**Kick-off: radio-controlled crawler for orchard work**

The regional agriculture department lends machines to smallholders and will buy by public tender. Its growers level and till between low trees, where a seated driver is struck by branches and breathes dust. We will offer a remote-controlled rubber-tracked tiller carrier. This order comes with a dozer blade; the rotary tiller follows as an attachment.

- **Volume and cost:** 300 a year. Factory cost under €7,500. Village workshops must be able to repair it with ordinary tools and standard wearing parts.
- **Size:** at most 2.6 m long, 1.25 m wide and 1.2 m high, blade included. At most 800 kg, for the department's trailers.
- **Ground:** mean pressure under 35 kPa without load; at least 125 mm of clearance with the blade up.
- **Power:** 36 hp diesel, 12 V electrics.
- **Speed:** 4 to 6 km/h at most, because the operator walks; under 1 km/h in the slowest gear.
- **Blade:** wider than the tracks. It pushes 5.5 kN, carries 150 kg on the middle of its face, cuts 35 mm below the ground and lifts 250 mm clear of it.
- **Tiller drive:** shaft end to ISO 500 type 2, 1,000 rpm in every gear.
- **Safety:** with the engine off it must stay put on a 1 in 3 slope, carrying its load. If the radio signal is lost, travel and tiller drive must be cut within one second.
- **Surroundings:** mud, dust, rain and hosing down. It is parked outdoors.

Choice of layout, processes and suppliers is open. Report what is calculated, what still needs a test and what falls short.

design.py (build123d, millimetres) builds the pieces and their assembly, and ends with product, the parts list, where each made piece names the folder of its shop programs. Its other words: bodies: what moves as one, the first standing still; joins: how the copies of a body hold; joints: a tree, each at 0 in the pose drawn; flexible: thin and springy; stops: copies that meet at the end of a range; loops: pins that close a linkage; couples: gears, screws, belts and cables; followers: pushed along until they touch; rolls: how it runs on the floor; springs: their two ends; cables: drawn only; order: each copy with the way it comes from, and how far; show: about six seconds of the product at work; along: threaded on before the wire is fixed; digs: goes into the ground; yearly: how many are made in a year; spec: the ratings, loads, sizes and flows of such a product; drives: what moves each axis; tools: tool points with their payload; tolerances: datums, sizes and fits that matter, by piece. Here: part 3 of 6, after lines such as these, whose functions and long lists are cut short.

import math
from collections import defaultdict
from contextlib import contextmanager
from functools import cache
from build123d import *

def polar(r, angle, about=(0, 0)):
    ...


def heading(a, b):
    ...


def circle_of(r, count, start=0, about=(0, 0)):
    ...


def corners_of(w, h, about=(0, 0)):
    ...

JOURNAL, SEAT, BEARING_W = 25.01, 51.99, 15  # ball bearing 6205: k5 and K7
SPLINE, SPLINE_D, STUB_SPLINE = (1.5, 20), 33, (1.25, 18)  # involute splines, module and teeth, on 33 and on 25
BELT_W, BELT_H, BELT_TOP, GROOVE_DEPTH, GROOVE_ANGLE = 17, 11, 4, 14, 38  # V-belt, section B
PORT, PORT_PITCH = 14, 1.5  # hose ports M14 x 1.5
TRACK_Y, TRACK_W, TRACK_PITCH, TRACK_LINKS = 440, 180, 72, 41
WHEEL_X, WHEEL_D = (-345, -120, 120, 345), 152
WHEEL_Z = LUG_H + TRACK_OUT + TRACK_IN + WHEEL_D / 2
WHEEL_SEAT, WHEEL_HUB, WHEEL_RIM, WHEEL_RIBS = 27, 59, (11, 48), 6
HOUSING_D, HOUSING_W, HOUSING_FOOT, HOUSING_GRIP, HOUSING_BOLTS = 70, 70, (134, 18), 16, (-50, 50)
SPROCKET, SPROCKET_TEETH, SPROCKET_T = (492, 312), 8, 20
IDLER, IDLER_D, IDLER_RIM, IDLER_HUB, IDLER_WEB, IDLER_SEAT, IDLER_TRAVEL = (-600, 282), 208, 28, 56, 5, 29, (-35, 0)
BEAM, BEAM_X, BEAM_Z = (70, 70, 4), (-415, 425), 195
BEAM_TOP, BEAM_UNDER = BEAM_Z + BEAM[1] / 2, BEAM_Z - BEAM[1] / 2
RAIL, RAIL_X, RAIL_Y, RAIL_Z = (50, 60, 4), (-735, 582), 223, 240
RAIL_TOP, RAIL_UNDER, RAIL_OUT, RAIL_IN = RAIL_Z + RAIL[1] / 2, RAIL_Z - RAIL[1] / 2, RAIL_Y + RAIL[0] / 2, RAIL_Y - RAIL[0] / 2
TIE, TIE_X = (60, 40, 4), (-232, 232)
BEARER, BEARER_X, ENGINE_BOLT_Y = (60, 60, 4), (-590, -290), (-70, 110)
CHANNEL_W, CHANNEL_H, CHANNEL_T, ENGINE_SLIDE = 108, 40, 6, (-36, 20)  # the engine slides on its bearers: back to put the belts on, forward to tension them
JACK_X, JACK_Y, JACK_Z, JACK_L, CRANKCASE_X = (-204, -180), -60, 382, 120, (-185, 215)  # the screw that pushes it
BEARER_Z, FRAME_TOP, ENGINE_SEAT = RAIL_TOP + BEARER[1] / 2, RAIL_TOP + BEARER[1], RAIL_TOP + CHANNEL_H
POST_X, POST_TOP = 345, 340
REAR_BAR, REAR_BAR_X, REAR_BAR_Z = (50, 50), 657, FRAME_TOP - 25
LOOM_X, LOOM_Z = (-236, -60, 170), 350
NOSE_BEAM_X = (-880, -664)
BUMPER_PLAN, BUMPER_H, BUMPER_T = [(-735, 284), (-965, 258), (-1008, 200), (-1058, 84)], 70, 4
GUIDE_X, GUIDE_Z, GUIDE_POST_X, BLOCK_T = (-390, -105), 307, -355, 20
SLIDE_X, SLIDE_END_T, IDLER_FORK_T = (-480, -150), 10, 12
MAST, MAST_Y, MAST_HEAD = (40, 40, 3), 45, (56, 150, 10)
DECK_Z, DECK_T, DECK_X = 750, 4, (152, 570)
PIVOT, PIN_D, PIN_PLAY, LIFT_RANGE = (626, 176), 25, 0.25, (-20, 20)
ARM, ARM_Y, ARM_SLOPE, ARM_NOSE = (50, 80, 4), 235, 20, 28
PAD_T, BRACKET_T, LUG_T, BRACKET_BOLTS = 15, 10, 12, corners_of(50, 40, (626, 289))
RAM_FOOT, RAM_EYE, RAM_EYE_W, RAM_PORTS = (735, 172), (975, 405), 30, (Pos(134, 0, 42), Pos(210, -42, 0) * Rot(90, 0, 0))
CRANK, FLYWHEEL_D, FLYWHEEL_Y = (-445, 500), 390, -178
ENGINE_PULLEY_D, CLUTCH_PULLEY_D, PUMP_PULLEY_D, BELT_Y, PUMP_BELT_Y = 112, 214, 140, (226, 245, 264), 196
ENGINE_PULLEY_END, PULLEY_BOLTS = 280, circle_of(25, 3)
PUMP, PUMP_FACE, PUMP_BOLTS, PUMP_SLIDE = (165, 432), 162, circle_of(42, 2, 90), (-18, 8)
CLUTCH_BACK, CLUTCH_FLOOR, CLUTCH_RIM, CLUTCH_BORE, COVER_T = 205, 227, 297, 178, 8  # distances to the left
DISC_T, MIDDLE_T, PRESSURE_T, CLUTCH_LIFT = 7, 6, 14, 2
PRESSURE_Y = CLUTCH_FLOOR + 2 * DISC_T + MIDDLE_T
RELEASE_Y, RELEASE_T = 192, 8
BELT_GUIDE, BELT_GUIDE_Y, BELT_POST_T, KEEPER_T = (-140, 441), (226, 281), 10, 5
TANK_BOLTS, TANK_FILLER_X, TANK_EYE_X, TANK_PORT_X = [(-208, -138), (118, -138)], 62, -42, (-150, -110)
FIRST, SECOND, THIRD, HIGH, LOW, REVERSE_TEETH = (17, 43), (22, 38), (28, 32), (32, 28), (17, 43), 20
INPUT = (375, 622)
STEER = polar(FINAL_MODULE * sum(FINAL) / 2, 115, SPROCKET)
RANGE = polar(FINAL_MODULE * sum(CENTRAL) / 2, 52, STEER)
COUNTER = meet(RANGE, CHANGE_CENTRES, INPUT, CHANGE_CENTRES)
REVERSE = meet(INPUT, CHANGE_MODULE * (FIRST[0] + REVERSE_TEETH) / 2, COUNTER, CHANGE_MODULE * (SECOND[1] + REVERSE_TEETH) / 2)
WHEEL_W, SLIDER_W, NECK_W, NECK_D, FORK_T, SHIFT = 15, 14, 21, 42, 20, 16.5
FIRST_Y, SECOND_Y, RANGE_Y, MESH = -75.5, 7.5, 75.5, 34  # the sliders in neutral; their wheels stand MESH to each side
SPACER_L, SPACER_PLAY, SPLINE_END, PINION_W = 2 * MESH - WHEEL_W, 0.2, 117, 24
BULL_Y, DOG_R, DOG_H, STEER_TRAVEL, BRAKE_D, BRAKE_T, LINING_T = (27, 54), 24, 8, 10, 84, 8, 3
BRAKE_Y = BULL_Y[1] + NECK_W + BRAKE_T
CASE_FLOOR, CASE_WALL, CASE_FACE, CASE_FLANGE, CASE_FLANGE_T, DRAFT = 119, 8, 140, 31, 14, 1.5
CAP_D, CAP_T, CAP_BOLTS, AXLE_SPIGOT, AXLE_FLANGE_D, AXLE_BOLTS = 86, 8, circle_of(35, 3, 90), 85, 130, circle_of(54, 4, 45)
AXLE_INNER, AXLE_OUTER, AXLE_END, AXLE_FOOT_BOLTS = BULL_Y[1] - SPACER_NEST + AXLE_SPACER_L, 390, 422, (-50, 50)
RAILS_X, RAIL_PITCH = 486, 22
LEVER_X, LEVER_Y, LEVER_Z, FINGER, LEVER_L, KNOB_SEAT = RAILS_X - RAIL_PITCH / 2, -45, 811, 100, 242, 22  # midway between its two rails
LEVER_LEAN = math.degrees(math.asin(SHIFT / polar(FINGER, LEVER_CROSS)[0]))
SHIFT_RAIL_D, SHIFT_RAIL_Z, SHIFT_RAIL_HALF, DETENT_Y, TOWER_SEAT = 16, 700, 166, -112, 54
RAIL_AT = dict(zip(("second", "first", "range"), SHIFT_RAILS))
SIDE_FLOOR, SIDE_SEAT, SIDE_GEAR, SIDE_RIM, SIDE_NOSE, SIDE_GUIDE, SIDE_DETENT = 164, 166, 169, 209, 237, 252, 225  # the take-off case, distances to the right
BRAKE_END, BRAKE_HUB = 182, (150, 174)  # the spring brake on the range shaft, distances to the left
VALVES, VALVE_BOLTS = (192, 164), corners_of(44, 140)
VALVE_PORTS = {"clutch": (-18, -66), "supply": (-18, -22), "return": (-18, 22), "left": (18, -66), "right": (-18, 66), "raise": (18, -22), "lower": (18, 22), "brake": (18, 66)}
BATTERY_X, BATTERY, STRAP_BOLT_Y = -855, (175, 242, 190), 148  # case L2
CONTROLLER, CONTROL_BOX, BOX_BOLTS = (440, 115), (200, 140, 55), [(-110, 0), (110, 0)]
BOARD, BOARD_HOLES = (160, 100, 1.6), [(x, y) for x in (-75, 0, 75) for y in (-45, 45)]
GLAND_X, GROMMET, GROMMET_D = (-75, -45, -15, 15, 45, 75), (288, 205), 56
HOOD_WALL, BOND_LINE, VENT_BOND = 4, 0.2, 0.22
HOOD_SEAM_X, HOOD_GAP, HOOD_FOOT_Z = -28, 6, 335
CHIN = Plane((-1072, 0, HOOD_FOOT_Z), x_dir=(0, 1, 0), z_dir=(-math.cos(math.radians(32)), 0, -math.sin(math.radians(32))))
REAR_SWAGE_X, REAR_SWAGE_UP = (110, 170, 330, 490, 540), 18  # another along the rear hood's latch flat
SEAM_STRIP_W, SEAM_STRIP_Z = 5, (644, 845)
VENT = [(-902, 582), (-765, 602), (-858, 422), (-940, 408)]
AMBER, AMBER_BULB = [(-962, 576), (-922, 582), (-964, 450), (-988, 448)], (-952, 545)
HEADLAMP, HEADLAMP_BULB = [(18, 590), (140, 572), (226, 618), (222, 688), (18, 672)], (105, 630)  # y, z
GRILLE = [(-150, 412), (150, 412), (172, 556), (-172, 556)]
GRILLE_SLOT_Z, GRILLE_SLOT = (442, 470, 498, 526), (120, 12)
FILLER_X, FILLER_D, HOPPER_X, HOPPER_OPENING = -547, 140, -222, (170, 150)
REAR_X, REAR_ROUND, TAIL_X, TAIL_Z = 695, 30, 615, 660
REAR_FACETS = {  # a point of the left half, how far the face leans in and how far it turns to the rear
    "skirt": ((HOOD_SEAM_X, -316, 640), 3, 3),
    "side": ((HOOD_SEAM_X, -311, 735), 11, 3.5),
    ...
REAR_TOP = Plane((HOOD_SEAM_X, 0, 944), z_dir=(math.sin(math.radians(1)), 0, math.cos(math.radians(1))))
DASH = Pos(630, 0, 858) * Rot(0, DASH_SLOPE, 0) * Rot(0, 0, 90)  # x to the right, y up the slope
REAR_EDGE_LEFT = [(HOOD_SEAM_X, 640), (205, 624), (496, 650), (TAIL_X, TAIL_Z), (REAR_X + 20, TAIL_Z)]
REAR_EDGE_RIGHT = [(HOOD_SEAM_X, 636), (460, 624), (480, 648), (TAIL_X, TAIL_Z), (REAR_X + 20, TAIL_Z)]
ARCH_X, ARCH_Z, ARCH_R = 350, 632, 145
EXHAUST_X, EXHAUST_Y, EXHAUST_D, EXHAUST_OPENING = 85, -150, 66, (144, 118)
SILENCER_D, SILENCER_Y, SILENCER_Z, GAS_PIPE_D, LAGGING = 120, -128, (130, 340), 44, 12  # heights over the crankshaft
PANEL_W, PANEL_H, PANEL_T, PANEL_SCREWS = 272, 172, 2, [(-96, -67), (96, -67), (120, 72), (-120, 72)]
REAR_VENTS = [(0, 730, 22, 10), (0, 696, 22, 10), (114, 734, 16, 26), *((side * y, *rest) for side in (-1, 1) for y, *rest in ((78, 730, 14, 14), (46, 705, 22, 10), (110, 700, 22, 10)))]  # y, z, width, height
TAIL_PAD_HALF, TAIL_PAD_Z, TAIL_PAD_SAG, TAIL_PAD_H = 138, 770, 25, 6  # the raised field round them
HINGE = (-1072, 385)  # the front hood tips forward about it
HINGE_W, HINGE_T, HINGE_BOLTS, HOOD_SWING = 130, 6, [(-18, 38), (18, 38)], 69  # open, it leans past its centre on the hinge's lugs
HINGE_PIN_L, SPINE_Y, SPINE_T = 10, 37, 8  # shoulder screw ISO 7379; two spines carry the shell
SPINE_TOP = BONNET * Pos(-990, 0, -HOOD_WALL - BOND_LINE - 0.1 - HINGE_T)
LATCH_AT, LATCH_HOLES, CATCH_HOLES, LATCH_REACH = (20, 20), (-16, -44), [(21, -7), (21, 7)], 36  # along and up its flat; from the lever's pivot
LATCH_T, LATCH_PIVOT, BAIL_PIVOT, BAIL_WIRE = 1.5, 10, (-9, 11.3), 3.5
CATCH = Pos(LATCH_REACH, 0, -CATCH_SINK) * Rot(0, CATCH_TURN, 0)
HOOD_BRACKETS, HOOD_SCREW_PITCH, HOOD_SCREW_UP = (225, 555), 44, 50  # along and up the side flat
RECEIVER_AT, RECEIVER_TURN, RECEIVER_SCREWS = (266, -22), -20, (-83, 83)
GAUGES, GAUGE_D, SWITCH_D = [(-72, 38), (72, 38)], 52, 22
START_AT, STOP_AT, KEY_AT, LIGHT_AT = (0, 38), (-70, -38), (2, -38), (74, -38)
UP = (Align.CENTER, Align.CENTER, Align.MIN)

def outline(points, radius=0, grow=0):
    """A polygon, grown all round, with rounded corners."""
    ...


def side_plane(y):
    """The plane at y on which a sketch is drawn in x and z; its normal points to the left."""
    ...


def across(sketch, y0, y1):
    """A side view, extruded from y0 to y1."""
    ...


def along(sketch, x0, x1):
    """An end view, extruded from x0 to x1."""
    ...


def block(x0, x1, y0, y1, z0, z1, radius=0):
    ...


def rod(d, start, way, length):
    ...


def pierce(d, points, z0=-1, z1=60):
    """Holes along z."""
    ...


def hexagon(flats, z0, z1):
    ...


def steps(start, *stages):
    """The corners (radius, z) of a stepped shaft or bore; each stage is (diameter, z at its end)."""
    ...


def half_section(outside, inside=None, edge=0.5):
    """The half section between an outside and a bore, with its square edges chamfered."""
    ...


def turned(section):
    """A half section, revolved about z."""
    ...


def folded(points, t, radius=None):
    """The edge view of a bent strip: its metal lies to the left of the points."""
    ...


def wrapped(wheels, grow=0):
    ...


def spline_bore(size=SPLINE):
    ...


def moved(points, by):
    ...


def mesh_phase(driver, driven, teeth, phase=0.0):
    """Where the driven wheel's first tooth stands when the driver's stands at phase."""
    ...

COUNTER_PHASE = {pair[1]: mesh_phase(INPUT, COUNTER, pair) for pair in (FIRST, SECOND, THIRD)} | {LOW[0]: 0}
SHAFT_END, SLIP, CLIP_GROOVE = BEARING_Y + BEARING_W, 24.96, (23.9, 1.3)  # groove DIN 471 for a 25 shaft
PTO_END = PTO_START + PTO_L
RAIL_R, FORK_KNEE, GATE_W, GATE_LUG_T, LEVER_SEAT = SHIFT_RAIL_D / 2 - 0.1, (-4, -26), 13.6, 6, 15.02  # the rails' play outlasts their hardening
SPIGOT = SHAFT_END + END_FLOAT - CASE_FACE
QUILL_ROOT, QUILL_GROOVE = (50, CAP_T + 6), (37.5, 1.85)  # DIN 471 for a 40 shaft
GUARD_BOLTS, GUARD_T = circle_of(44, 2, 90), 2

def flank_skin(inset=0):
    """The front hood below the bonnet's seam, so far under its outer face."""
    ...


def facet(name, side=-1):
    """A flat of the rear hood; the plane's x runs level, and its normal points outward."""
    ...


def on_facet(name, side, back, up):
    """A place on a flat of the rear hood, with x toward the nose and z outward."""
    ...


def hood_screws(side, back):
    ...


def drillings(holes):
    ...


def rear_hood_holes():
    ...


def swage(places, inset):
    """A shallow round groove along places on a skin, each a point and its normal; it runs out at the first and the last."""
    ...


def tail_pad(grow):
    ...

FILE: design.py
@cache
def rear_skin(inset=0):
    """The rear hood: flats that meet in rounded creases."""
    tail = Plane((REAR_X, 0, TAIL_Z), x_dir=(0, 1, 0), z_dir=(math.cos(math.radians(3)), 0, math.sin(math.radians(3))))
    with BuildPart(mode=Mode.PRIVATE) as skin:
        add(block(HOOD_SEAM_X - 40, 800, -400, 400, 580, 1000))
        for plane in (REAR_TOP, Plane(DASH), tail, *(facet(name, side) for name in REAR_FACETS for side in (-1, 1))):
            split(bisect_by=plane.offset(-REAR_ROUND), keep=Keep.BOTTOM)
        offset(amount=REAR_ROUND - inset, kind=Kind.ARC)
        loft([tail.offset(-2 - inset) * tail_pad(12 - 0.3 * inset), tail.offset(TAIL_PAD_H - inset) * tail_pad(-0.3 * inset)], ruled=True)
        for side in (-1, 1):
            add(swage([(on_facet("latch", side, x, REAR_SWAGE_UP).position, facet("latch", side).z_dir) for x in REAR_SWAGE_X], inset), mode=Mode.SUBTRACT)
    return skin.part


def rear_top_cuts():
    with BuildSketch(mode=Mode.PRIVATE) as cuts:
        with Locations((EXHAUST_X + sum(ENGINE_SLIDE) / 2, EXHAUST_Y - 8)):
            SlotOverall(*EXHAUST_OPENING)
        with Locations((RAILS_X, LEVER_Y)):
            RectangleRounded(96, 126, 40)
    return cuts.sketch


def rear_side_cuts(side):
    edge = REAR_EDGE_LEFT if side < 0 else REAR_EDGE_RIGHT
    with BuildSketch(mode=Mode.PRIVATE) as cuts:
        add(outline([(edge[0][0] - 30, 500), (edge[0][0] - 30, edge[0][1]), *edge, (edge[-1][0], 500)], 6))
        if side < 0:
            with Locations((ARCH_X, ARCH_Z)):
                Circle(ARCH_R)
    return cuts.sketch


def rear_vent_cuts():
    with BuildSketch(mode=Mode.PRIVATE) as cuts:
        for y, z, wide, high in REAR_VENTS:
            with Locations((y, z)):
                RectangleRounded(wide, high, 3.5)
    return cuts.sketch


def dash_cut():
    return outline([(-92, -56), (92, -56), (110, 72), (-110, 72)], 16)


@cache
def make_rear_hood():
    with BuildPart() as hood:
        add(rear_skin())
        split(bisect_by=Plane.YZ.offset(HOOD_SEAM_X))
        add(rear_skin(HOOD_WALL), mode=Mode.SUBTRACT)
        add([across(rear_side_cuts(-1), -400, 0), across(rear_side_cuts(1), 0, 400)], mode=Mode.SUBTRACT)
        extrude(Plane.XY.offset(880) * rear_top_cuts(), 100, mode=Mode.SUBTRACT)
        add(along(rear_vent_cuts(), 660, 720), mode=Mode.SUBTRACT)
        extrude(DASH * dash_cut(), 10, both=True, mode=Mode.SUBTRACT)
        add(drillings(rear_hood_holes()), mode=Mode.SUBTRACT)
    return hood.part


@cache
def make_seam_strip(side):
    with BuildPart() as strip:
        add(block(HOOD_SEAM_X - SEAM_STRIP_W, HOOD_SEAM_X, *sorted((side * 200, side * 400)), *SEAM_STRIP_Z))
        add(rear_skin(), mode=Mode.INTERSECT)
        add(rear_skin(HOOD_WALL), mode=Mode.SUBTRACT)
    return strip.part


def skin_patch(prism, high, low=BOND_LINE):
    """What lies on the front hood inside the prism, over its bond line."""
    return (flank_skin(-high) & prism).cut(flank_skin(-low))


@cache
def make_grille():
    with BuildPart() as grille:
        add(skin_patch(along(outline(GRILLE, 14), -1200, -900), 5))
        with BuildSketch(Plane.YZ.offset(-1200)):
            with Locations([(side * (GRILLE_SLOT[0] / 2 + 14), z) for side in (-1, 1) for z in GRILLE_SLOT_Z]):
                SlotOverall(*GRILLE_SLOT)
        extrude(amount=300, mode=Mode.SUBTRACT)
    return grille.part


@cache
def make_left_vent():
    with BuildSketch() as slots:
        with Locations((-860, 505)), GridLocations(0, 9, 1, 17):
            Rectangle(300, 4, rotation=8.5)
        add(outline(VENT, grow=-17), mode=Mode.INTERSECT)
    with BuildPart() as vent:
        add(skin_patch(across(outline(VENT, 10), -400, -100), 7, VENT_BOND))
        add(across(outline(VENT, 5, grow=-10), -400, -100).cut(flank_skin(-3.3)), mode=Mode.SUBTRACT)
        add(across(slots.sketch, -400, -100), mode=Mode.SUBTRACT)
    return vent.part


@cache
def make_right_vent():
    with BuildPart() as vent:
        mirror(make_left_vent(), Plane.XZ)
    return vent.part


@cache
def make_headlamp(side):
    with BuildPart() as lamp:
        add(skin_patch(along(outline([(side * y, z) for y, z in HEADLAMP], 12), -1200, -900), 6))
        add(rod(60, (-1200, side * HEADLAMP_BULB[0], HEADLAMP_BULB[1]), (1, 0, 0), 190) & flank_skin(-3))  # reflector and bulb holder
    return lamp.part


@cache
def make_amber_lamp(side):
    with BuildPart() as lamp:
        add(skin_patch(across(outline(AMBER, 5), *sorted((side * 100, side * 400))), 7))
        add(rod(12, (AMBER_BULB[0], side * 205, AMBER_BULB[1]), (0, side, 0), 150) & flank_skin(-3))
    return lamp.part


@cache
def make_panel():
    with BuildPart() as panel:
        with BuildSketch():
            RectangleRounded(PANEL_W, PANEL_H, 14)
        extrude(amount=PANEL_T)
        add(pierce(6.6, PANEL_SCREWS) + pierce(GAUGE_D + 0.5, GAUGES) + pierce(SWITCH_D + 0.4, [START_AT, STOP_AT, KEY_AT, LIGHT_AT]), mode=Mode.SUBTRACT)
    return panel.part


def hinge_place():
    """On the chin's inner face: x across, y up the slope, z inward."""
    return CHIN.location * Rot(180, 0, 0) * Pos(0, 0, HOOD_WALL)


@cache
def make_hood_hinge():
    pivot = (hinge_place().inverse() * Pos(HINGE[0], 0, HINGE[1])).position
    half = HINGE_W / 2
    with BuildPart() as hinge:
        add(across(folded([(-half, 60), (-half, 0), (half, 0), (half, 60)], HINGE_T, HINGE_T), 0, 100))
        add(along(outline(corners_of(44, pivot.Z + 30, (pivot.Y, pivot.Z / 2))), -100, 100), mode=Mode.INTERSECT)
        add([rod(10.2, (-100, pivot.Y, pivot.Z), (1, 0, 0), 200), *pierce(6, HINGE_BOLTS)], mode=Mode.SUBTRACT)
    return hinge.part


@cache
def make_hood_spine():
    flat = lambda place: (place.position.X, place.position.Z)
    low, high = (flat(hinge_place() * Pos(0, up, HINGE_T)) for up in (24, 62))
    front, back = (flat(SPINE_TOP * Pos(x, 0, 0)) for x in (-16, 16))
    with BuildPart() as spine:
        extrude(outline([low, (-1050, 380), (-1048, 600), back, front, (-1078, 606), (-1086, 420), high]), SPINE_T)
    return spine.part


@cache
def make_spine_pad():
    with BuildPart() as pad:
        extrude(outline(corners_of(50, 110), 6), HINGE_T)
    return pad.part


@cache
def make_nut_plate():
    with BuildPart() as plate:
        extrude(wrapped([((x, 0), 8) for x in LATCH_HOLES]), 4)
        add(pierce(4, [(x, 0) for x in LATCH_HOLES]), mode=Mode.SUBTRACT)
    return plate.part


@cache
def make_hinge_lug():
    x, z = HINGE
    with BuildPart() as lug:
        with BuildSketch():
            add(outline([(x, z - 12), (x + 66, z - 12), (x + 66, HOOD_FOOT_Z), (x + 102, HOOD_FOOT_Z), (x + 102, z - 8), (x + 82, z + 12), (x, z + 12)]))
            with Locations(HINGE):
                Circle(12)
        extrude(amount=LUG_T)
        add(pierce(8, [HINGE]), mode=Mode.SUBTRACT)
    return lug.part


def bracket_place(side, back):
    """Where the rear hood's inner face meets the deck's top: x points outward."""
    wall = Plane(on_facet("side", side, back, 0)).offset(-HOOD_WALL)
    foot = Axis(wall.origin, wall.y_dir).intersect(Plane.XY.offset(DECK_Z + DECK_T))
    return Plane(foot, x_dir=(wall.z_dir.X, wall.z_dir.Y, 0), z_dir=(0, 0, 1)).location


@cache
def make_hood_bracket():
    with BuildPart() as bracket:
        add(across(folded([(-44, 0), (0, 0), polar(46, 90 + REAR_FACETS["side"][1])], HINGE_T, HINGE_T), -34, 34))
        for at in hood_screws(-1, HOOD_BRACKETS[0]):
            add(bracket_place(-1, HOOD_BRACKETS[0]).inverse() * at * rod(6, (0, 0, 0), (0, 0, -1), 12), mode=Mode.SUBTRACT)
    return bracket.part


@cache
def make_driver_board():
    with BuildPart() as board:
        Box(*BOARD, align=UP)
        add(pierce(3.2, BOARD_HOLES), mode=Mode.SUBTRACT)
    return board.part


# ---- Standard parts
HEXAGONS = {4: (7, 2.8, 3.2), 6: (10, 4, 5.2), 8: (13, 5.3, 6.8), 10: (16, 6.4, 8.4), 12: (18, 7.5, 10.8), 20: (30, 12.5, 18)}  # flats, head, nut
WASHER_T = 1.6
WASHERS = {6: (12, 6.4, WASHER_T), 12: (24, 13, 2.5), 20: (37, 21, 3)}
BEARINGS = {6203: (17, 40, 12), 6205: (25, 52, 15), 6207: (35, 72, 17), 6208: (40, 80, 18), 6009: (45, 75, 16)}


def sleeve(d, bore, z0, z1):
    return turned([(bore / 2, z0), (d / 2, z0), (d / 2, z1), (bore / 2, z1)])


def pin(d, z0, z1):
    return rod(d, (0, 0, z0), (0, 0, 1), z1 - z0)


def unit(solids, hollows=()):
    with BuildPart(mode=Mode.PRIVATE) as piece:
        add(list(solids))
        if hollows:
            add(list(hollows), mode=Mode.SUBTRACT)
    return piece.part


@cache
def make_bolt(d, length):
    return unit([hexagon(HEXAGONS[d][0], 0, HEXAGONS[d][1]), pin(d, -length, 0)])


@cache
def make_cap_screw(d, length):
    return unit([pin({3: 5.5, 8: 13, 10: 16}[d], 0, d), pin(d, -length, 0)], [hexagon(0.8 * d, d / 2, d)])


@cache
def make_button_screw(d, length):
    return unit([turned([(0, -length), (d / 2, -length), (d / 2, 0), (0.9 * d, 0), (0.9 * d, 0.1 * d), (0.7 * d, 0.38 * d), (0.42 * d, 0.55 * d), (0, 0.55 * d)])], [hexagon(0.63 * d, 0.2 * d, d)])


@cache
def make_nut(d):
    return unit([hexagon(HEXAGONS[d][0], 0, HEXAGONS[d][2])], [pin(d, 0, 20)])


@cache
def make_lock_nut(d):
    flats, _, high = HEXAGONS[d]
    return unit([hexagon(flats, 0, high), pin(0.86 * flats, high, {4: 5, 6: 7, 8: 9.2, 12: 14.4, 20: 24}[d])], [pin(d, 0, 30)])


@cache
def make_washer(d):
    outside, bore, thick = WASHERS[d]
    return sleeve(outside, bore, 0, thick)


@cache
def make_needles(bore, outside, wide):
    return sleeve(outside, bore + 0.03, 0, wide)


@cache
def make_o_ring(bore, cord):
    return unit([Solid.make_torus((bore + cord) / 2, cord / 2)])


@cache
def make_shoulder_screw():
    return unit([pin(16, 0, 7), pin(9.97, -HINGE_PIN_L, 0), pin(8, -HINGE_PIN_L - 13, 0)], [hexagon(5, 3, 7)])


@cache
def make_dowel():
    return turned(half_section(steps(0, (8.01, 24))))


@cache
def make_ball(d):
    with BuildPart() as ball:
        Sphere(d / 2)
    return ball.part


@cache
def make_range_knob():
    return unit([Pos(0, 0, 14) * Solid.make_sphere(16, angle1=-90, angle2=90)], [pin(40, -4, 0), pin(8, 0, 18)])


@cache
def make_circlip(d, bore, t):
    return unit([sleeve(d, bore, 0, t)], [block(0, d, -2, 2, -1, 4)])


@cache
def make_inner_ring(size):
    bore, outside, wide = BEARINGS[size]
    return sleeve(bore + 0.32 * (outside - bore), bore, 0, wide)


@cache
def make_outer_ring(size):
    bore, outside, wide = BEARINGS[size]
    race, land = bore + 0.32 * (outside - bore) + 0.1, outside - 0.28 * (outside - bore)
    return turned([(outside / 2, 0), (outside / 2, wide), *steps(0, (land, 0.3), (race, wide - 0.3), (land, wide))[::-1]])


@cache
def make_seal(bore, outside, wide):
    return turned([(bore / 2, 2), (bore / 2 + 2.5, 2), (bore / 2 + 2.5, wide - 2), (outside / 2 - 2, wide - 2), (outside / 2 - 2, 0), (outside / 2, 0), (outside / 2, wide), (bore / 2 + 1, wide), (bore / 2, 4)])


@cache
def make_vent_plug():
    return unit([make_plug(16), pin(12, 9, 16)], [pin(3, -11, 13), rod(2, (0, 0, 12), (0, -1, 0), 8)])


@cache
def make_plug(d):
    return unit([hexagon({14: 13, 16: 17}[d], 3, 9), pin(d + 5, 0, 3), pin(d, -11, 0)])


DETENT_TIP, DETENT_RISE, NEUTRAL_DROP = SHIFT_RAIL_Z + RAIL_R - DECK_Z, 1.4, 1


@cache
def make_detent():
    return unit([pin(10, DETENT_TIP + 0.5, 0)], [hexagon(5, -4, 0), pin(6.06, DETENT_TIP, DETENT_TIP + 13.6)])


@cache
def make_detent_pin():
    return unit([pin(6, DETENT_TIP + 1.8, DETENT_TIP + 12), Solid.make_sphere(3, Plane((0, 0, DETENT_TIP + 1.8)), -90, 0)])


@cache
def make_lever_ball():
    return unit([Solid.make_sphere(12.5, angle1=-90, angle2=90) & pin(30, -8, 8)], [pin(15, -9, 9)])


@cache
def make_lever_seat():
    return unit([pin(30, -5, 5)], [Solid.make_sphere(12.55, angle1=-90, angle2=90)])


@cache
def make_knob():
    return unit([Solid.make_sphere(24, angle1=-90, angle2=90)], [pin(12, -30, 0), pin(30, -30, -KNOB_SEAT)])


@cache
def make_take_off_guard():
    long = PTO_END + 6 - SIDE_NOSE
    return unit([turned(half_section(steps(0, (62, long)), edge=2)), extrude(wrapped([(GUARD_BOLTS[0], 8), ((0, 0), 36), (GUARD_BOLTS[1], 8), ((0, 0), 36)]), GUARD_T)],
                [pin(62 - 2 * GUARD_T, 0, long - GUARD_T), *pierce(6.6, GUARD_BOLTS)])


@cache
def make_brake_lining():
    return sleeve(BRAKE_D, 54, 0, LINING_T)


@cache
def make_clutch_disc():
    return unit([sleeve(146, 90, 0, DISC_T), turned([(46, 2.5), (46, 4.5), (32, 4.5), (17, 12), (17, 10), (32, 2.5)]), pin(36, 9, 21)], [spline_bore(STUB_SPLINE)])


CLUTCH_SPRING = dict(wire=4, outer=28, active_coils=5, free_length=57, fitted_length=CLUTCH_RIM - 1 - (PRESSURE_Y + PRESSURE_T - 5))
STEERING_SPRING = dict(wire=4, outer=42, active_coils=2.25, free_length=47, fitted_length=SPLINE_END - BRAKE_Y)  # shot-peened


def coil(wire, outer, fitted_length, **_):
    return sleeve(outer, outer - 2 * wire, 0, fitted_length)


@cache
def make_clutch_spring():
    return coil(**CLUTCH_SPRING)


@cache
def make_steering_spring():
    return coil(**STEERING_SPRING)


@cache
def make_belt(engine_d, centre, d):
    wheels = [(CRANK, engine_d / 2), (centre, d / 2)]
    narrow = BELT_W / 2 - BELT_H * math.tan(math.radians(GROOVE_ANGLE / 2))
    inside = [Pos(0, 0, z) * wrapped(wheels, grow) for z, grow in ((narrow - BELT_W, BELT_TOP + BELT_H), (-narrow, BELT_TOP - BELT_H), (narrow, BELT_TOP - BELT_H), (BELT_W - narrow, BELT_TOP + BELT_H))]
    with BuildPart() as belt:
        extrude(wrapped(wheels, BELT_TOP), 10, both=True)
        loft(inside, ruled=True, mode=Mode.SUBTRACT)
    return belt.part


@cache
def make_latch_base():
    return unit([block(-51, 5, -8.8, 8.8, 0, 4), across(wrapped([((0, 5), 5), ((0, LATCH_PIVOT), 5)]), -8.8, 8.8), rod(4, (0, -11, LATCH_PIVOT), (0, 1, 0), 22)], pierce(4.5, [(x, 0) for x in LATCH_HOLES]))

@cache
def make_latch_lever():
    flange = wrapped([((0, LATCH_PIVOT), 8), ((-62, 15), 3)])
    return unit([across(flange, -10.5, 10.5)], [block(-70, 10, -9, 9, 0, 16.5), block(-3, 10, -9, 9, 0, 20), *pierce(8, [(x, 0) for x in LATCH_HOLES]), rod(4.1, (0, -11, LATCH_PIVOT), (0, 1, 0), 22), rod(BAIL_WIRE + 0.1, (BAIL_PIVOT[0], -11, BAIL_PIVOT[1]), (0, 1, 0), 22)])


@cache
def make_latch_bail():
    (x, z), tip = BAIL_PIVOT, (CATCH * Pos(BAIL_WIRE / 2, 0, LATCH_T + BAIL_WIRE / 2)).position
    return unit([pipe([(x, -1, z), (x, -15, z), (tip.X, -15, tip.Z), (tip.X, 15, tip.Z), (x, 15, z), (x, 1, z)], BAIL_WIRE, 4)])


@cache
def make_latch_catch():
    hook = outline([(-1.5, 0), (0, 0), (0, 6), (1.5, 8), (0.5, 9), (-1.5, 6.5)])
    return unit([extrude(outline([(-1.5, -8), (8, -16), (27, -16), (27, 16), (8, 16), (-1.5, 8)], 2), LATCH_T), across(hook, -7, 7)], pierce(4.5, CATCH_HOLES))


# ---- The engine, about its crankshaft
SILENCER, STACK, AIR_CLEANER = (EXHAUST_X - CRANK[0], SILENCER_Y), (EXHAUST_X - CRANK[0], EXHAUST_Y), (476, 170, 112)
MANIFOLD = [(420, 10, 70), (420, 10, 190), (SILENCER[0] - 31, SILENCER[1] + 45, 190)]
ENGINE_FOOT = ENGINE_SEAT - CRANK[1]
ENGINE_BOLTS = [(x - CRANK[0], y) for x in BEARER_X for y in ENGINE_BOLT_Y]


def pipe(points, d, radius):
    with BuildPart(mode=Mode.PRIVATE) as piece:
        with BuildLine():
            path = FilletPolyline(*points, radius=radius)
        with BuildSketch(Plane(path @ 0, z_dir=path % 0)):
            Circle(d / 2)
        sweep(path=path)
    return piece.part


@cache
def make_engine():
    with BuildPart() as engine:
        add([block(*CRANKCASE_X, -105, 150, -158, 128, 22), *(block(x - CRANK[0] - 30, x - CRANK[0] + 30, -98, 140, ENGINE_FOOT, -130) for x in BEARER_X)])  # crankcase and feet
        add([block(190, 372, -82, 90, -84, 110, 14), block(366, 470, -80, 85, -82, 82, 8), block(440, 535, -62, 66, -66, 66, 24)])  # barrel, head, rocker cover
        add([block(100, 340, -105, 120, 104, 335, 18), block(160, 286, -55, 55, 320, 378, 10)])  # cooling hopper
        add(across(outline([(-168, -146), (186, -146), (186, -60), (150, 16), (-168, 16)], 16), 140, 180))  # ribbed side cover
        add([block(-150 if z > -70 else -84, 172 if z < -55 else 142, 178, 187, z, z + 7) for z in range(-134, 8, 16)] + [block(-152, -94, 178, 189, -134, -78, 4), rod(34, (-123, 185, -106), (0, 1, 0), 10)])
        add([rod(64, (388, 80, -42), (0, 1, 0), 70), rod(30, (180, 165, -85), (1, 0, 0), 70), block(250, 286, 85, 190, 26, 44, 4), rod(70, (0, -100, 0), (0, -1, 0), 12)])  # injection pump, filter head
        add([pipe([AIR_CLEANER, (*AIR_CLEANER[:2], 28), (340, 170, 28), (340, 80, 28)], 40, 42), pipe(MANIFOLD, GAS_PIPE_D, 50)])  # intake and exhaust
        add([block(170, 276, -45, 45, 340, 380), rod(55.1, (0, -113, 0), (0, 1, 0), 203.1), rod(90, (0, -60.1, 0), (0, 1, 0), 120.2), *pierce(12, ENGINE_BOLTS, ENGINE_FOOT, ENGINE_FOOT + 28), *pierce(SILENCER_D, [SILENCER], *SILENCER_Z)], mode=Mode.SUBTRACT)
    return engine.part


@cache
def make_flywheel():
    face, r = -FLYWHEEL_Y, FLYWHEEL_D / 2
    with BuildPart() as wheel:
        add(turned([(0, -90), *steps(-90, (55, -60), (88, 60), (55, 116), (FLYWHEEL_D - 16, face)), (r - 50, face), (r - 62, face - 18), (86, face - 18), (76, face), (14.98, face), (14.98, face + 10), (0, face + 10)]))
        extrude(Plane.XY.offset(116) * outline([polar(r - 6 * (k % 2), k * 2) for k in range(180)]), 14)  # starter ring
        add(pierce(10, PULLEY_BOLTS, face - 22, face), mode=Mode.SUBTRACT)
    return wheel.part


@cache
def make_fuel_tank():
    return unit([block(-225, 88, -108, 140, 128, 296, 34), *pierce(60, [(FILLER_X - CRANK[0], 0)], 290, 325), *pierce(84, [(FILLER_X - CRANK[0], 0)], 325, 345)])


@cache
def make_silencer():
    """Its stack is a cool outer tube round the gas pipe."""
    x, y = STACK
    stub = [(x, y, SILENCER_Z[1] - 5), (x, y, 478), (x - 6, y - 56, 500)]
    shell = unit([*pierce(SILENCER_D, [SILENCER], *SILENCER_Z), pipe(stub, EXHAUST_D, 62)], [pipe([*stub[:2], (x - 9, y - 84, 511)], EXHAUST_D - 4, 62)])
    return unit([shell, pipe([(x, y, SILENCER_Z[1] - 10), stub[1], (x - 4.8, y - 44.8, 495.6)], GAS_PIPE_D, 62)], [pipe(stub, GAS_PIPE_D - 3, 62)])


@cache
def make_heat_jacket():
    """Laced tight on the silencer."""
    bore, (low, high) = SILENCER_D - 3, SILENCER_Z
    return unit(pierce(bore + 2 * LAGGING, [SILENCER], low - LAGGING, high + LAGGING),
                [*pierce(bore, [SILENCER], low, high), *pierce(EXHAUST_D + 2, [STACK], high - 1, high + LAGGING), pipe(MANIFOLD, GAS_PIPE_D + 4, 50)])


@cache
def make_air_cleaner():
    return turned([(0, 0), (48, 0), (58, 10), (58, 70), (61, 70), (61, 80), (58, 80), (58, 150), (24, 162), (24, 176), (44, 176), (40, 196), (0, 200)])


@cache
def make_fuel_filter():
    return turned([(0, -84), (22, -84), (30, -76), (30, -8), (20, 0), (0, 0)])


@cache
def make_governor_knob():
    return unit([pin(12, 0, 34), pin(34, 34, 48), *pierce(14, circle_of(17, 6), 34, 48)])


@cache
def make_starter():
    return unit([rod(88, (0, -104, 0), (0, 1, 0), 190), rod(46, (0, -80, 62), (0, 1, 0), 110), block(0, 50, -80, -50, -36, 36), rod(8, (0, 30, 62), (0, 1, 0), 14)])


@cache
def make_governor_actuator():
    return unit([block(-50, 40, 0, 42, -24, 24, 6), rod(10, (35, 20, 0), (1, 0, 0), 60), rod(36, (-120, 20, 0), (1, 0, 0), 75)])


# ---- Hydraulic units
def ram_length(lift):
    return math.dist(RAM_FOOT, polar(math.dist(PIVOT, RAM_EYE), heading(PIVOT, RAM_EYE) + lift, PIVOT))


RAM_SHUT, RAM_OPEN = math.floor(ram_length(LIFT_RANGE[0])), math.ceil(ram_length(LIFT_RANGE[1]))
PORT_DEPTH, FERRULE = 12, 44


def ram_eye(way):
    return unit([rod(50, (0, -RAM_EYE_W / 2, 0), (0, 1, 0), RAM_EYE_W), block(*sorted((0, way * 64)), -RAM_EYE_W / 2, RAM_EYE_W / 2, -19, 19)], [rod(PIN_D, (0, -20, 0), (0, 1, 0), 40)])


@cache
def make_ram_barrel():
    room = RAM_OPEN - RAM_SHUT + 40
    return unit([ram_eye(1), rod(60, (62, 0, 0), (1, 0, 0), RAM_SHUT - 128), *(at * pin(24, -42, 0) for at in RAM_PORTS)], [rod(50, (96, 0, 0), (1, 0, 0), room), rod(28.1, (100, 0, 0), (1, 0, 0), 200), *(at * pin(PORT, -PORT_DEPTH, 0) for at in RAM_PORTS)])


@cache
def make_ram_rod():
    return unit([ram_eye(-1), rod(28, (-40, 0, 0), (-1, 0, 0), RAM_SHUT - 140), rod(49.9, (96 - RAM_SHUT, 0, 0), (1, 0, 0), 40)])


STEER_FORK_Y, STEER_CYLINDER_END, UNION = BULL_Y[1] + (NECK_W - FORK_T) / 2, 192, Pos(30, 0, 182) * Rot(0, 90, 0)


@cache
def make_steering_cylinder():
    return unit([pin(24, CASE_FLOOR + 3, CASE_FACE), hexagon(36, CASE_FACE, CASE_FACE + 12), pin(34, CASE_FACE, STEER_CYLINDER_END), UNION * hexagon(12, -18, 0)], [pin(16.06, 100, 150), pin(25, 150, 162 + STEER_TRAVEL + 1), pin(PORT, STEER_CYLINDER_END - PORT_DEPTH, STEER_CYLINDER_END)])


@cache
def make_steering_rod():
    return unit([pin(10, STEER_FORK_Y + 2, 80), pin(16, STEER_FORK_Y + FORK_T, 155), pin(24.9, 150, 162)])


SLAVE_Y, SLAVE_END, SLAVE_PISTON, SLAVE_PORT = CASE_FACE + CAP_T, 177, 168, Pos(-46, 0, 166) * Rot(0, -90, 0)


@cache
def make_clutch_cylinder():
    """Its piston stops on a lip at the clutch's lift, so that the bearings take the springs' force only."""
    return unit([pin(CAP_D, SLAVE_Y, SLAVE_END), block(-46, -20, -11, 11, SLAVE_Y + 2, SLAVE_END)],
                [pin(40.4, 140, 180), pin(QUILL_ROOT[0] + 0.2, 140, CASE_FACE + QUILL_ROOT[1] + 0.5), sleeve(54, 43, 157, SLAVE_PISTON + CLUTCH_LIFT), sleeve(50, 43, 157, 180),
                 *pierce(9, CAP_BOLTS, 140, 180), SLAVE_PORT * pin(PORT, -PORT_DEPTH, 0)])


@cache
def make_release_bearing():
    return unit([sleeve(53.9, 43.1, 160, SLAVE_PISTON), sleeve(49.9, 43.1, 160, 182), sleeve(56, 41, 180, RELEASE_Y)])


BRAKE_PORT = Rot(0, 0, 125) * Pos(46, 0, 168) * Rot(0, 90, 0)


@cache
def make_brake_housing():
    return unit([pin(51.9, CASE_FACE + SPIGOT, CASE_FACE), turned(half_section(steps(CASE_FACE, (CAP_D, BRAKE_END), (48, BRAKE_END + 12)), edge=1.5)), BRAKE_PORT * pin(22, -10, 0)],
                [pin(45, SHAFT_END, BRAKE_HUB[1] + 1), pin(58, BRAKE_HUB[0] - 0.1, BRAKE_HUB[1] + 0.1), *pierce(9, CAP_BOLTS, CASE_FACE, BRAKE_END), BRAKE_PORT * pin(PORT, -PORT_DEPTH, 0)])


@cache
def make_brake_hub():
    return unit([pin(57.9, *BRAKE_HUB)], [Pos(0, 0, BRAKE_HUB[0]) * spline_bore(STUB_SPLINE)])


PUMP_BACK = PUMP_FACE - 84


@cache
def make_pump():
    return unit([block(-38, 38, -30, 30, PUMP_BACK, PUMP_FACE - 8, 8), extrude(Pos(0, 0, PUMP_FACE - 16) * wrapped([(at, 14) for at in PUMP_BOLTS]), 16), pin(64, PUMP_FACE - 16, PUMP_FACE), pin(31.6, PUMP_FACE, PUMP_FACE + 6)],
                [pin(20.06, 110, 180), pin(30, 119.9, 140.1), *pierce(8, PUMP_BOLTS, PUMP_FACE - 16, PUMP_FACE), *pierce(PORT, [(-17, 0), (17, 0)], PUMP_BACK, PUMP_BACK + PORT_DEPTH)])


@cache
def make_pump_shaft():
    seat = PUMP_BELT_Y - 22
    return unit([pin(20, 111, seat), pin(29, 120, 140), pin(15.98, seat, PUMP_BELT_Y + 10), pin(12, seat, PUMP_BELT_Y + 31), block(5, 10, -2.5, 2.5, seat + 4, seat + 28)])


VALVE_H = 80


@cache
def make_valve_bank():
    slices = (-66, -22, 22, 66)
    return unit([*(block(-34, 34, y - 21, y + 21, -VALVE_H, 0, 2) for y in slices), block(-30, 30, -80, 80, -76, -4), *(rod(36, (-76, y, -34), (1, 0, 0), 152) for y in slices), block(-14, 14, 80, 96, -46, -22)],
                [*pierce(8, VALVE_BOLTS, -15, 0), pin(PORT, -PORT_DEPTH, 0), *pierce(PORT, VALVE_PORTS.values(), -VALVE_H, PORT_DEPTH - VALVE_H)])


@cache
def make_accumulator():
    return unit([pin(PORT, -10, 0), hexagon(22, 0, 22), turned([(0, 20), (14, 20), (30, 30), (37, 46), (37, 80), (30, 96), (14, 106), (0, 106)])])


ADAPTER = (5, 15)  # its hexagon and its cone end here


@cache
def make_adapter():
    return unit([pin(PORT, -10, ADAPTER[1]), hexagon(19, 0, ADAPTER[0])], [pin(7, -10, ADAPTER[1])])


def swivel_nut():
    return hexagon(17, ADAPTER[0] + 2, ADAPTER[1] + 4) - pin(PORT, 0, ADAPTER[1])


@cache
def make_hose_end():
    return unit([swivel_nut(), pin(11, ADAPTER[1] + 4, 22), pin(20, 21, FERRULE)], [pin(7, 0, FERRULE)])


@cache
def make_standpipe():
    return unit([swivel_nut(), pipe([(0, 0, 18), (0, 0, 28), (0, 18, 28)], 12, 9), rod(19, (0, 16, 28), (0, 1, 0), 30), rod(14, (0, 46, 28), (0, 1, 0), 8)])


@cache
def make_filler_cap():
    return turned([(0, -8), *steps(-8, (24, 0), (56, 26), (68, 46)), (28, 52), (0, 52)])


@cache
def make_eye_bolt():
    return unit([pin(10, -12, 0), pin(25, 0, 8), Solid.make_torus(17.5, 5, Plane((0, 0, 24), z_dir=(0, 1, 0)))])


# ---- Electric units
BATTERY_POLES, PANEL_DEPTH = [(55, -90), (55, 90)], 45


@cache
def make_battery():
    long, wide, high = BATTERY
    return unit([block(-long / 2, long / 2, -wide / 2, wide / 2, 0, high, 6), *pierce(18, BATTERY_POLES, high, high + 18)])


@cache
def make_start_relay():
    return unit([block(-46, -14, -16, 16, 0, 50, 2), block(-20, 9, -9, 9, 0, 2)], pierce(6.6, [(0, 0)]))


@cache
def make_fuse_holder():
    return unit([block(-60, 16, -16, 16, 0, 24, 3)], [pin(18, 0, 18)])


BOX_WALL, BOARD_Z, GLAND_Z, LID_SCREWS = 3, 10, 30, corners_of(CONTROL_BOX[0] - 14, CONTROL_BOX[1] - 14)


@cache
def make_control_box():
    long, wide, high = CONTROL_BOX
    room = block(BOX_WALL - long / 2, long / 2 - BOX_WALL, BOX_WALL - wide / 2, wide / 2 - BOX_WALL, BOX_WALL, high).cut(*pierce(7, BOARD_HOLES, 0, BOARD_Z), *pierce(13, LID_SCREWS, 0, high))
    return unit([extrude(outline(corners_of(long, wide), 5), high), extrude(outline(corners_of(long + 40, 40), 5), 4)],
                [room, *pierce(4.5, BOX_BOLTS), *pierce(3, BOARD_HOLES, 2, BOARD_Z), *pierce(4, LID_SCREWS, high - 12, high), *(rod(16, (x, wide / 2, GLAND_Z), (0, -1, 0), 5) for x in GLAND_X)])


@cache
def make_control_lid():
    return unit([extrude(outline(corners_of(*CONTROL_BOX[:2]), 5), 4)], pierce(4.5, LID_SCREWS))


@cache
def make_grommet():
    return turned(half_section(steps(-3, (GROMMET_D + 8, 0), (GROMMET_D, DECK_T), (GROMMET_D + 8, DECK_T + 3)), steps(-3, (GROMMET_D - 8, DECK_T + 3)), 1))


@cache
def make_gland():
    return unit([pin(16, -8, 0), hexagon(20, 0, 4), pin(19, 4, 20)], [pin(8, -8, 20)])


@cache
def make_receiver():
    return unit([block(-75, 75, -45, 45, 0, 22, 5), extrude(outline(corners_of(180, 30), 6), 3), pin(16, -22, 0), *(rod(15, (70, y, 12), (1, 0, 0), 18) for y in (-26, 26))], pierce(4.5, [(x, 0) for x in RECEIVER_SCREWS]))


@cache
def make_receiver_lid():
    with BuildPart() as lid:
        extrude(Pos(0, 0, 22) * outline(corners_of(150, 90), 8), 15)
        fillet(lid.edges().group_by(Axis.Z)[-1], 4)
        add([block(-57, 57, -33, 33, 36, 38), *pierce(10, corners_of(130, 70), 32, 38)], mode=Mode.SUBTRACT)
        add([Pos(*at, 32) * make_button_screw(4, 8) for at in corners_of(130, 70)])
    return lid.part


@cache
def make_panel_nut(d):
    return sleeve(d + 8, d, 0, 6)


@cache
def make_gauge():
    bezel = turned([(0, 0), (32, 0), (32, 8), (29, 12), (26, 12), (25, 7), (0, 7)])
    ticks = [Rot(0, 0, angle) * block(17, 23, -0.5, 0.5, 6.5, 8) for angle in range(30, 151, 20)]
    return unit([bezel, pin(GAUGE_D, -PANEL_DEPTH, 0), Rot(0, 0, 140) * block(-4, 16, -0.8, 0.8, 7, 8.5)], ticks)


@cache
def make_stop_button():
    return unit([turned([(0, 0), (15, 0), (15, 12), (9, 12), (9, 20), (20, 20), (20, 28), (15, 34), (0, 36)]), pin(SWITCH_D, -PANEL_DEPTH, 0)])


@cache
def make_start_button():
    return unit([turned([(0, 0), (16, 0), (16, 14), (13, 18), (0, 19)]), pin(SWITCH_D, -PANEL_DEPTH, 0)])


@cache
def make_key_switch():
    return unit([pin(38, 0, 9), block(-2, 2, -12, 12, 8, 32, 1.5), pin(SWITCH_D, -PANEL_DEPTH, 0)])


@cache
def make_light_switch():
    return unit([pin(32, 0, 16), block(-5, 5, -16, 16, 12, 28, 3), pin(SWITCH_D, -PANEL_DEPTH, 0)])


# ---- Assembly: each copy is placed at the step at which it goes on. Screws in tapped holes get thread locker, ports get thread sealant
PLACES, BODIES, JOINS, OPEN_GROUPS = defaultdict(list), defaultdict(list, frame=[]), [], [[]]
JOINTS, LOOPS, COUPLES, FOLLOWERS, SPRINGS, STOPS = [], [], [], [], [], []
SIDES = {-1: "left", 1: "right"}
ABOVE, BELOW, AHEAD, BEHIND, LEFT, RIGHT = (0, 0, 1), (0, 0, -1), (-1, 0, 0), (1, 0, 0), (0, -1, 0), (0, 1, 0)


def rounded(vector):
    return [round(v, 5) for v in vector]


def way_of(place, local=ABOVE):
    return rounded((place * Pos(*local)).position - place.position)


def side_at(at=(0, 0), y=0, turn=0):
    """A place in the side view, with z to the left."""
    return side_plane(y).location * Pos(*at) * Rot(0, 0, turn)


def outward(at, side, distance=0, turn=0):
    """The same with z away from the middle of the machine."""
    return side_at(at, 0, turn) * Rot(180 * (side > 0), 0, 0) * Pos(0, 0, distance)


def upright(at, side, distance=0):
    return outward(at, side, distance, 180 * (side > 0))


def copy_of(piece, place, body="frame", **joins):
    PLACES[piece].append(place)
    name = f"{piece}-{len(PLACES[piece])}"
    BODIES[body].append(name)
    for how, others in joins.items():
        JOINS.extend([name, other, how] for other in ([others] if isinstance(others, str) else others))
    return name


def put(names, way=None, travel=300, **more):
    step = {"put": names, **more}
    if way and OPEN_GROUPS[-1]:
        step |= {"from": list(way), "travel": travel}
    OPEN_GROUPS[-1].append(step)


def fit(piece, place, way=None, travel=300, body="frame", **joins):
    """One copy, which comes along its own z unless another way is given."""
    name = copy_of(piece, place, body, **joins)
    put([name], way or way_of(place), travel)
    return name


def fasten(piece, place, points=((0, 0),), travel=40, body="frame"):
    names = [copy_of(piece, place * Pos(*at), body) for at in points]
    put(names, way_of(place), travel)
    return names


def lay(piece, place, how="wound", body="frame", **joins):
    name = copy_of(piece, place, body, **joins)
    put([name], in_place=how)
    return name


def bearing(size, place, way, inner_body, outer_body, travel=300):
    rings = [copy_of(f"Bearing {size} inner ring", place, inner_body), copy_of(f"Bearing {size} outer ring", place, outer_body)]
    put(rings, way, travel)
    return rings


def seated(rings, shaft, housing):
    JOINS.extend([[rings[0], shaft, "press"], [rings[1], housing, "press"]])


@contextmanager
def group(name, way=None, travel=300, **more):
    OPEN_GROUPS.append([])
    yield
    inside = OPEN_GROUPS.pop()
    OPEN_GROUPS[-1].append({"group": name, "steps": inside})
    put(["@" + name], way, travel, **more)


def hinge(name, at, y=0, on="frame", axis=LEFT, moves=None, **more):
    JOINTS.append({"name": name, "type": "hinge", "on": on, "moves": moves or name, "at": [at[0], y, at[1]], "axis": list(axis), **more})


def slide(name, at, y, axis, span, on="frame", **more):
    JOINTS.append({"name": name, "type": "slide", "on": on, "moves": name, "at": [at[0], y, at[1]], "axis": list(axis), "range": list(span), **more})


def couple(follows, drive, between, **more):
    COUPLES.append({"follows": follows, "drive": drive, "between": between, **more})


CROSSWISE, STANDING = Rot(0, 0, 90), Rot(0, -90, 0)


def end_on(x, y, z):
    return Plane.YZ.offset(x).location * Pos(y, z)


def weld_frame():
    ties = [fit("Tie tube", Pos(TIE_X[0], BEAM[0] / 2 - TRACK_Y, RAIL_UNDER - TIE[1] / 2) * CROSSWISE)]
    rails = {side: fit("Rail", Pos(RAIL_X[0], side * RAIL_Y, RAIL_Z), weld=ties[0]) for side in SIDES}
    ties.append(fit("Tie tube", Pos(TIE_X[1], BEAM[0] / 2 - TRACK_Y, RAIL_UNDER - TIE[1] / 2) * CROSSWISE, BELOW, weld=rails.values()))
    bearers = [fit("Engine bearer", Pos(x + sum(ENGINE_SLIDE) / 2, 0, RAIL_TOP), weld=rails.values()) for x in BEARER_X]
    for x in LOOM_X:
        fit("Loom bracket", end_on(x, RAIL_Y, LOOM_Z), ABOVE, weld=rails[1])
    pads, noses = [], []
    for side in SIDES:
        y, out = side * TRACK_Y, (0, side, 0)
        beam = fit("Track beam", Pos(BEAM_X[0], y, BEAM_Z), out, weld=ties)
        put([copy_of("Beam sleeve", Pos(x + bolt, y, BEAM_UNDER), weld=beam) for x in WHEEL_X for bolt in HOUSING_BOLTS], ABOVE)
        put([copy_of("Rail sleeve", Pos(SPROCKET[0] + x, side * RAIL_Y, RAIL_UNDER), weld=rails[side]) for x in AXLE_FOOT_BOLTS], ABOVE)
        outrigger = fit("Outrigger", Pos(POST_X, side * RAIL_IN, BEARER_Z) * Rot(0, 0, 90 * side), weld=rails[side])
        post = fit("Post", Pos(POST_X, y, BEAM_TOP) * STANDING, ABOVE, weld=[beam, outrigger])
        fit("Tube end", Pos(POST_X, y, POST_TOP), weld=post)
        feet = [fit("Guide post", end_on(GUIDE_POST_X, y, BEAM_TOP), ABOVE, weld=beam), fit("Guide end", end_on(GUIDE_X[1], y, GUIDE_Z), ABOVE, weld=beam)]
        fit("Guide tube", Pos(GUIDE_X[0], y, GUIDE_Z), weld=feet)
        pads.append(fit("Rear pad", side_at(y=side * (RAIL_OUT + PAD_T / 2) + PAD_T / 2), out, 60, weld=rails[side]))
        noses.append(fit("Nose beam", Pos(NOSE_BEAM_X[0], side * (RAIL_Y - 8), BEARER_Z), weld=rails[side]))
    rear = fit("Rear bar", Pos(REAR_BAR_X, -RAIL_OUT, REAR_BAR_Z) * CROSSWISE, weld=pads)
    platform = fit("Platform", Pos(0, 0, FRAME_TOP), weld=noses)
    fit("Bumper", Pos(0, 0, FRAME_TOP - BUMPER_H), BELOW, weld=platform)
    for side in SIDES:
        fit("Pivot lug", side_at(y=side * (ARM_Y - ARM[0] / 2 - 3 - BRACKET_T / 2) + BRACKET_T / 2), BEHIND, weld=rear)
        fit("Ram lug", side_at(y=side * (RAM_EYE_W / 2 + 1 + LUG_T / 2) + LUG_T / 2), BEHIND, weld=rear)
        fit("Hinge lug", side_at(y=side * (HINGE_W / 2 + 0.5 - HINGE_PIN_L - LUG_T / 2) + LUG_T / 2), ABOVE, weld=platform)
        fit("Battery stop", end_on(BATTERY_X + side * (BATTERY[0] / 2 + 2.3) - 2, 0, HOOD_FOOT_Z), ABOVE, weld=platform)
    masts = [fit("Mast", Pos(TIE_X[1], side * MAST_Y, RAIL_UNDER) * STANDING, ABOVE, weld=ties[1]) for side in SIDES]
    fit("Mast head", Pos(TIE_X[1], 0, DECK_Z - MAST_HEAD[2]), weld=masts)
    fit("Belt guide post", side_at(BELT_GUIDE, BELT_POST_T - BELT_GUIDE_Y[0]), ABOVE, weld=rails[-1])
    strips = [fit("Tank bearer", Pos(x, 0, RAIL_TOP), weld=rails.values()) for x, _ in TANK_BOLTS]
    fit("Jack lug", side_at(y=JACK_Y + BLOCK_T / 2), ABOVE, weld=[bearers[1], strips[0]])
    fit("Pump bracket", side_at(y=-PUMP_FACE), ABOVE, weld=ties[1])


def fit_road_wheel(side, number, x):
    name, centre = f"{SIDES[side]} wheel {number}", side_at((x, WHEEL_Z), side * TRACK_Y)
    ends = [centre * Rot(0, 0, 15), centre * Rot(0, 180, 15)]
    with group(name, BELOW):
        housing = fit("Wheel housing", centre)
        rings = [bearing(6205, ends[0] * Pos(0, 0, WHEEL_SEAT - BEARING_W), LEFT, name, "frame")]
        axle = fit("Wheel axle", centre, RIGHT, body=name)
        rings.append(bearing(6205, ends[1] * Pos(0, 0, WHEEL_SEAT - BEARING_W), RIGHT, name, "frame"))
        for end, pair in zip(ends, rings):
            seated(pair, axle, housing)
            fit("Wheel seal", end * Pos(0, 0, HOUSING_W / 2 - 7.5), press=housing)
            half = fit("Wheel half", end * Pos(0, 0, WHEEL_SEAT), body=name)
            fit("Washer M20", end * Pos(0, 0, WHEEL_SEAT + WHEEL_HUB), body=name)
            fit("Lock nut M20", end * Pos(0, 0, WHEEL_SEAT + WHEEL_HUB + WASHERS[20][2]), body=name)
    hinge(name, (x, WHEEL_Z), side * TRACK_Y)
    return name, half


def fit_track_unit(side):
    word, k, y = SIDES[side], (side + 3) // 2, side * TRACK_Y
    runners = []
    for number, x in enumerate(WHEEL_X, 1):
        runners.append(fit_road_wheel(side, number, x))
        bolts = [(bolt, 0) for bolt in HOUSING_BOLTS]
        fasten("Bolt M12x100", Pos(x, y, BEAM_UNDER - HOUSING_GRIP) * Rot(180, 0, 0), bolts, 110)
        for at in bolts:
            put([copy_of("Lock nut M12", Pos(x + at[0], y, BEAM_TOP))], path=[[0, 0, 20], [0, side * 120, 0]])
    carrier, wheel, centre = f"{word} idler slide", f"{word} idler", side_at(IDLER, y)
    with group(carrier, AHEAD, 400):
        tube = fit("Slide tube", Pos(SLIDE_X[0], y, GUIDE_Z), body=carrier)
        end = fit("Tube end", end_on(SLIDE_X[1], y, GUIDE_Z), body=carrier, weld=tube)
        for way in SIDES:
            fit("Idler fork", side_at(IDLER, y + way * (BEARER[0] + IDLER_FORK_T) / 2 + IDLER_FORK_T / 2), (0, way, 0), body=carrier, weld=tube)
        faces = [centre, centre * Rot(0, 180, 0)]
        with group(wheel, AHEAD):
            idler = fit("Idler", centre, body=wheel)
            seat = Pos(0, 0, IDLER_WEB + 0.1)
            rings = [bearing(6205, faces[0] * seat, LEFT, carrier, wheel)]
            axle = fit("Idler axle", centre, RIGHT, body=carrier)
            rings.append(bearing(6205, faces[1] * seat, RIGHT, carrier, wheel))
            for face, pair in zip(faces, rings):
                seated(pair, axle, idler)
                fit("Wheel seal", face * Pos(0, 0, IDLER_HUB / 2 - 7.5), body=wheel, press=idler)
                fit("Idler collar", face * seat * Pos(0, 0, BEARING_W), body=carrier)
        for face in faces:
            fit("Lock nut M20", face * Pos(0, 0, BEARER[0] / 2 + IDLER_FORK_T), body=carrier)
    tension, lock = f"{word} tension screw", f"{word} lock nut"
    with group(tension, BEHIND, 70):
        screw = fit("Tension screw", end_on(SLIDE_X[1] + SLIDE_END_T + 200, y, GUIDE_Z), body=tension)
        fit("Nut M20", end_on(GUIDE_X[1] + BLOCK_T, y, GUIDE_Z), AHEAD, body=lock)
    thread = {"type": "screw", "at": [GUIDE_X[1], y, GUIDE_Z], "pitch": 2.5}
    JOINTS.append({"name": tension, "on": "frame", "moves": tension, "axis": AHEAD, "range": [360 * mm / 2.5 for mm in IDLER_TRAVEL], "after": {lock: 360}, **thread})
    JOINTS.append({"name": lock, "on": tension, "moves": lock, "axis": BEHIND, "range": [0, 720], **thread})
    slide(carrier, (GUIDE_X[0], GUIDE_Z), y, AHEAD, IDLER_TRAVEL)
    FOLLOWERS.append({"joint": carrier, "between": [end, screw], "toward": -1})
    STOPS.append({"joint": carrier, "at": IDLER_TRAVEL[0], "between": [end, f"Guide end-{k}"]})
    hinge(wheel, IDLER, y, on=carrier)
    for name, piece in [*runners, (wheel, idler)]:
        couple(name, f"{word} sprocket", [piece, f"Sprocket-{k}"], belt=f"Track-{k}")


RAIL_SHIFT = {"first": 0, "second": -SHIFT, "range": SHIFT}  # second gear and the low range are in
DETENTS = {"first": "Neutral switch-1", "second": "Neutral switch-2", "take-off": "Detent-1", "range": "Detent-2"}
SHAFTS = {"input shaft": INPUT, "countershaft": COUNTER, "range shaft": RANGE, "steering shaft": STEER}
SLIDER_Y = {"first": FIRST_Y, "second": SECOND_Y, "range": RANGE_Y}


def reverse_turns():
    """How the reverse idler stands, and the spline on which the reverse wheel meshes with it."""
    idler = mesh_phase(INPUT, REVERSE, (FIRST[0], REVERSE_TEETH))
    pitch = 360 / SECOND[1]
    wanted = mesh_phase(REVERSE, COUNTER, (REVERSE_TEETH, SECOND[1]), idler) - COUNTER_PHASE[SECOND[1]]
    off, wheel = min((((turn - wanted + pitch / 2) % pitch - pitch / 2, turn) for turn in range(0, 360, 360 // SPLINE[1])), key=lambda pair: abs(pair[0]))
    return mesh_phase(COUNTER, REVERSE, (SECOND[1], REVERSE_TEETH), wheel - off / 2 + COUNTER_PHASE[SECOND[1]]), wheel


def fit_slider(name, shaft, on):
    y = SLIDER_Y[name] + RAIL_SHIFT[name]
    fit(f"{name.title()} slider", side_at(shaft, y), RIGHT, 400, f"{name} slider")
    slide(f"{name} slider", shaft, y, RIGHT, (-SHIFT - RAIL_SHIFT[name], SHIFT - RAIL_SHIFT[name]), on)


def toward(a, b):
    x, z = polar(1, heading(a, b))
    return rounded((x, 0, z))


IN_NEUTRAL = {"gear lever.turn": LEVER_LEAN, "gear lever.tilt": 0, "second rail": SHIFT}


def fit_rail(name, shaft):
    """A rail with its fork, laid into the slider's neck."""
    body, at, shift = f"{name} rail", RAIL_AT[name], RAIL_SHIFT[name]
    way = Vector(*toward(shaft, moved([FORK_KNEE], at)[0] if name == "first" else at))
    with group(body, path=[rounded(way * 86), [250, 0, 0]]):
        rail = fit("Range rail" if name == "range" else "Shift rail", side_at(at, shift), body=body)
        fit(f"{name.title()} fork", side_at(at, SLIDER_Y[name] + shift + FORK_T / 2), RIGHT, body=body, weld=rail)
        for way in SIDES if name != "range" else ():
            fit("Gate lug", side_at(at, LEVER_Y + shift + way * (GATE_W + GATE_LUG_T) / 2 + GATE_LUG_T / 2), ABOVE, body=body, weld=rail)
    neutral = {"after": IN_NEUTRAL} if name == "first" else {}
    slide(body, at, 0, RIGHT, (-SHIFT - shift, SHIFT - shift), holds_by=[DETENTS[name], rail], **neutral)


def fit_detent(name, place):
    """A plunger on a rail; its pin stands deeper in neutral."""
    piece, drop = DETENTS[name].split("-")[0], NEUTRAL_DROP * (name == "first")
    tip = copy_of(f"{piece} pin", place * Pos(0, 0, -drop), f"{name} detent")
    put([copy_of(piece, place), tip], way_of(place), 60)
    slide(f"{name} detent", (place.position.X, place.position.Z), place.position.Y, way_of(place), (drop - NEUTRAL_DROP * (name in RAIL_AT), drop + DETENT_RISE))
    FOLLOWERS.append({"joint": f"{name} detent", "between": [tip, BODIES[f"{name} rail"][0]], "toward": -1})
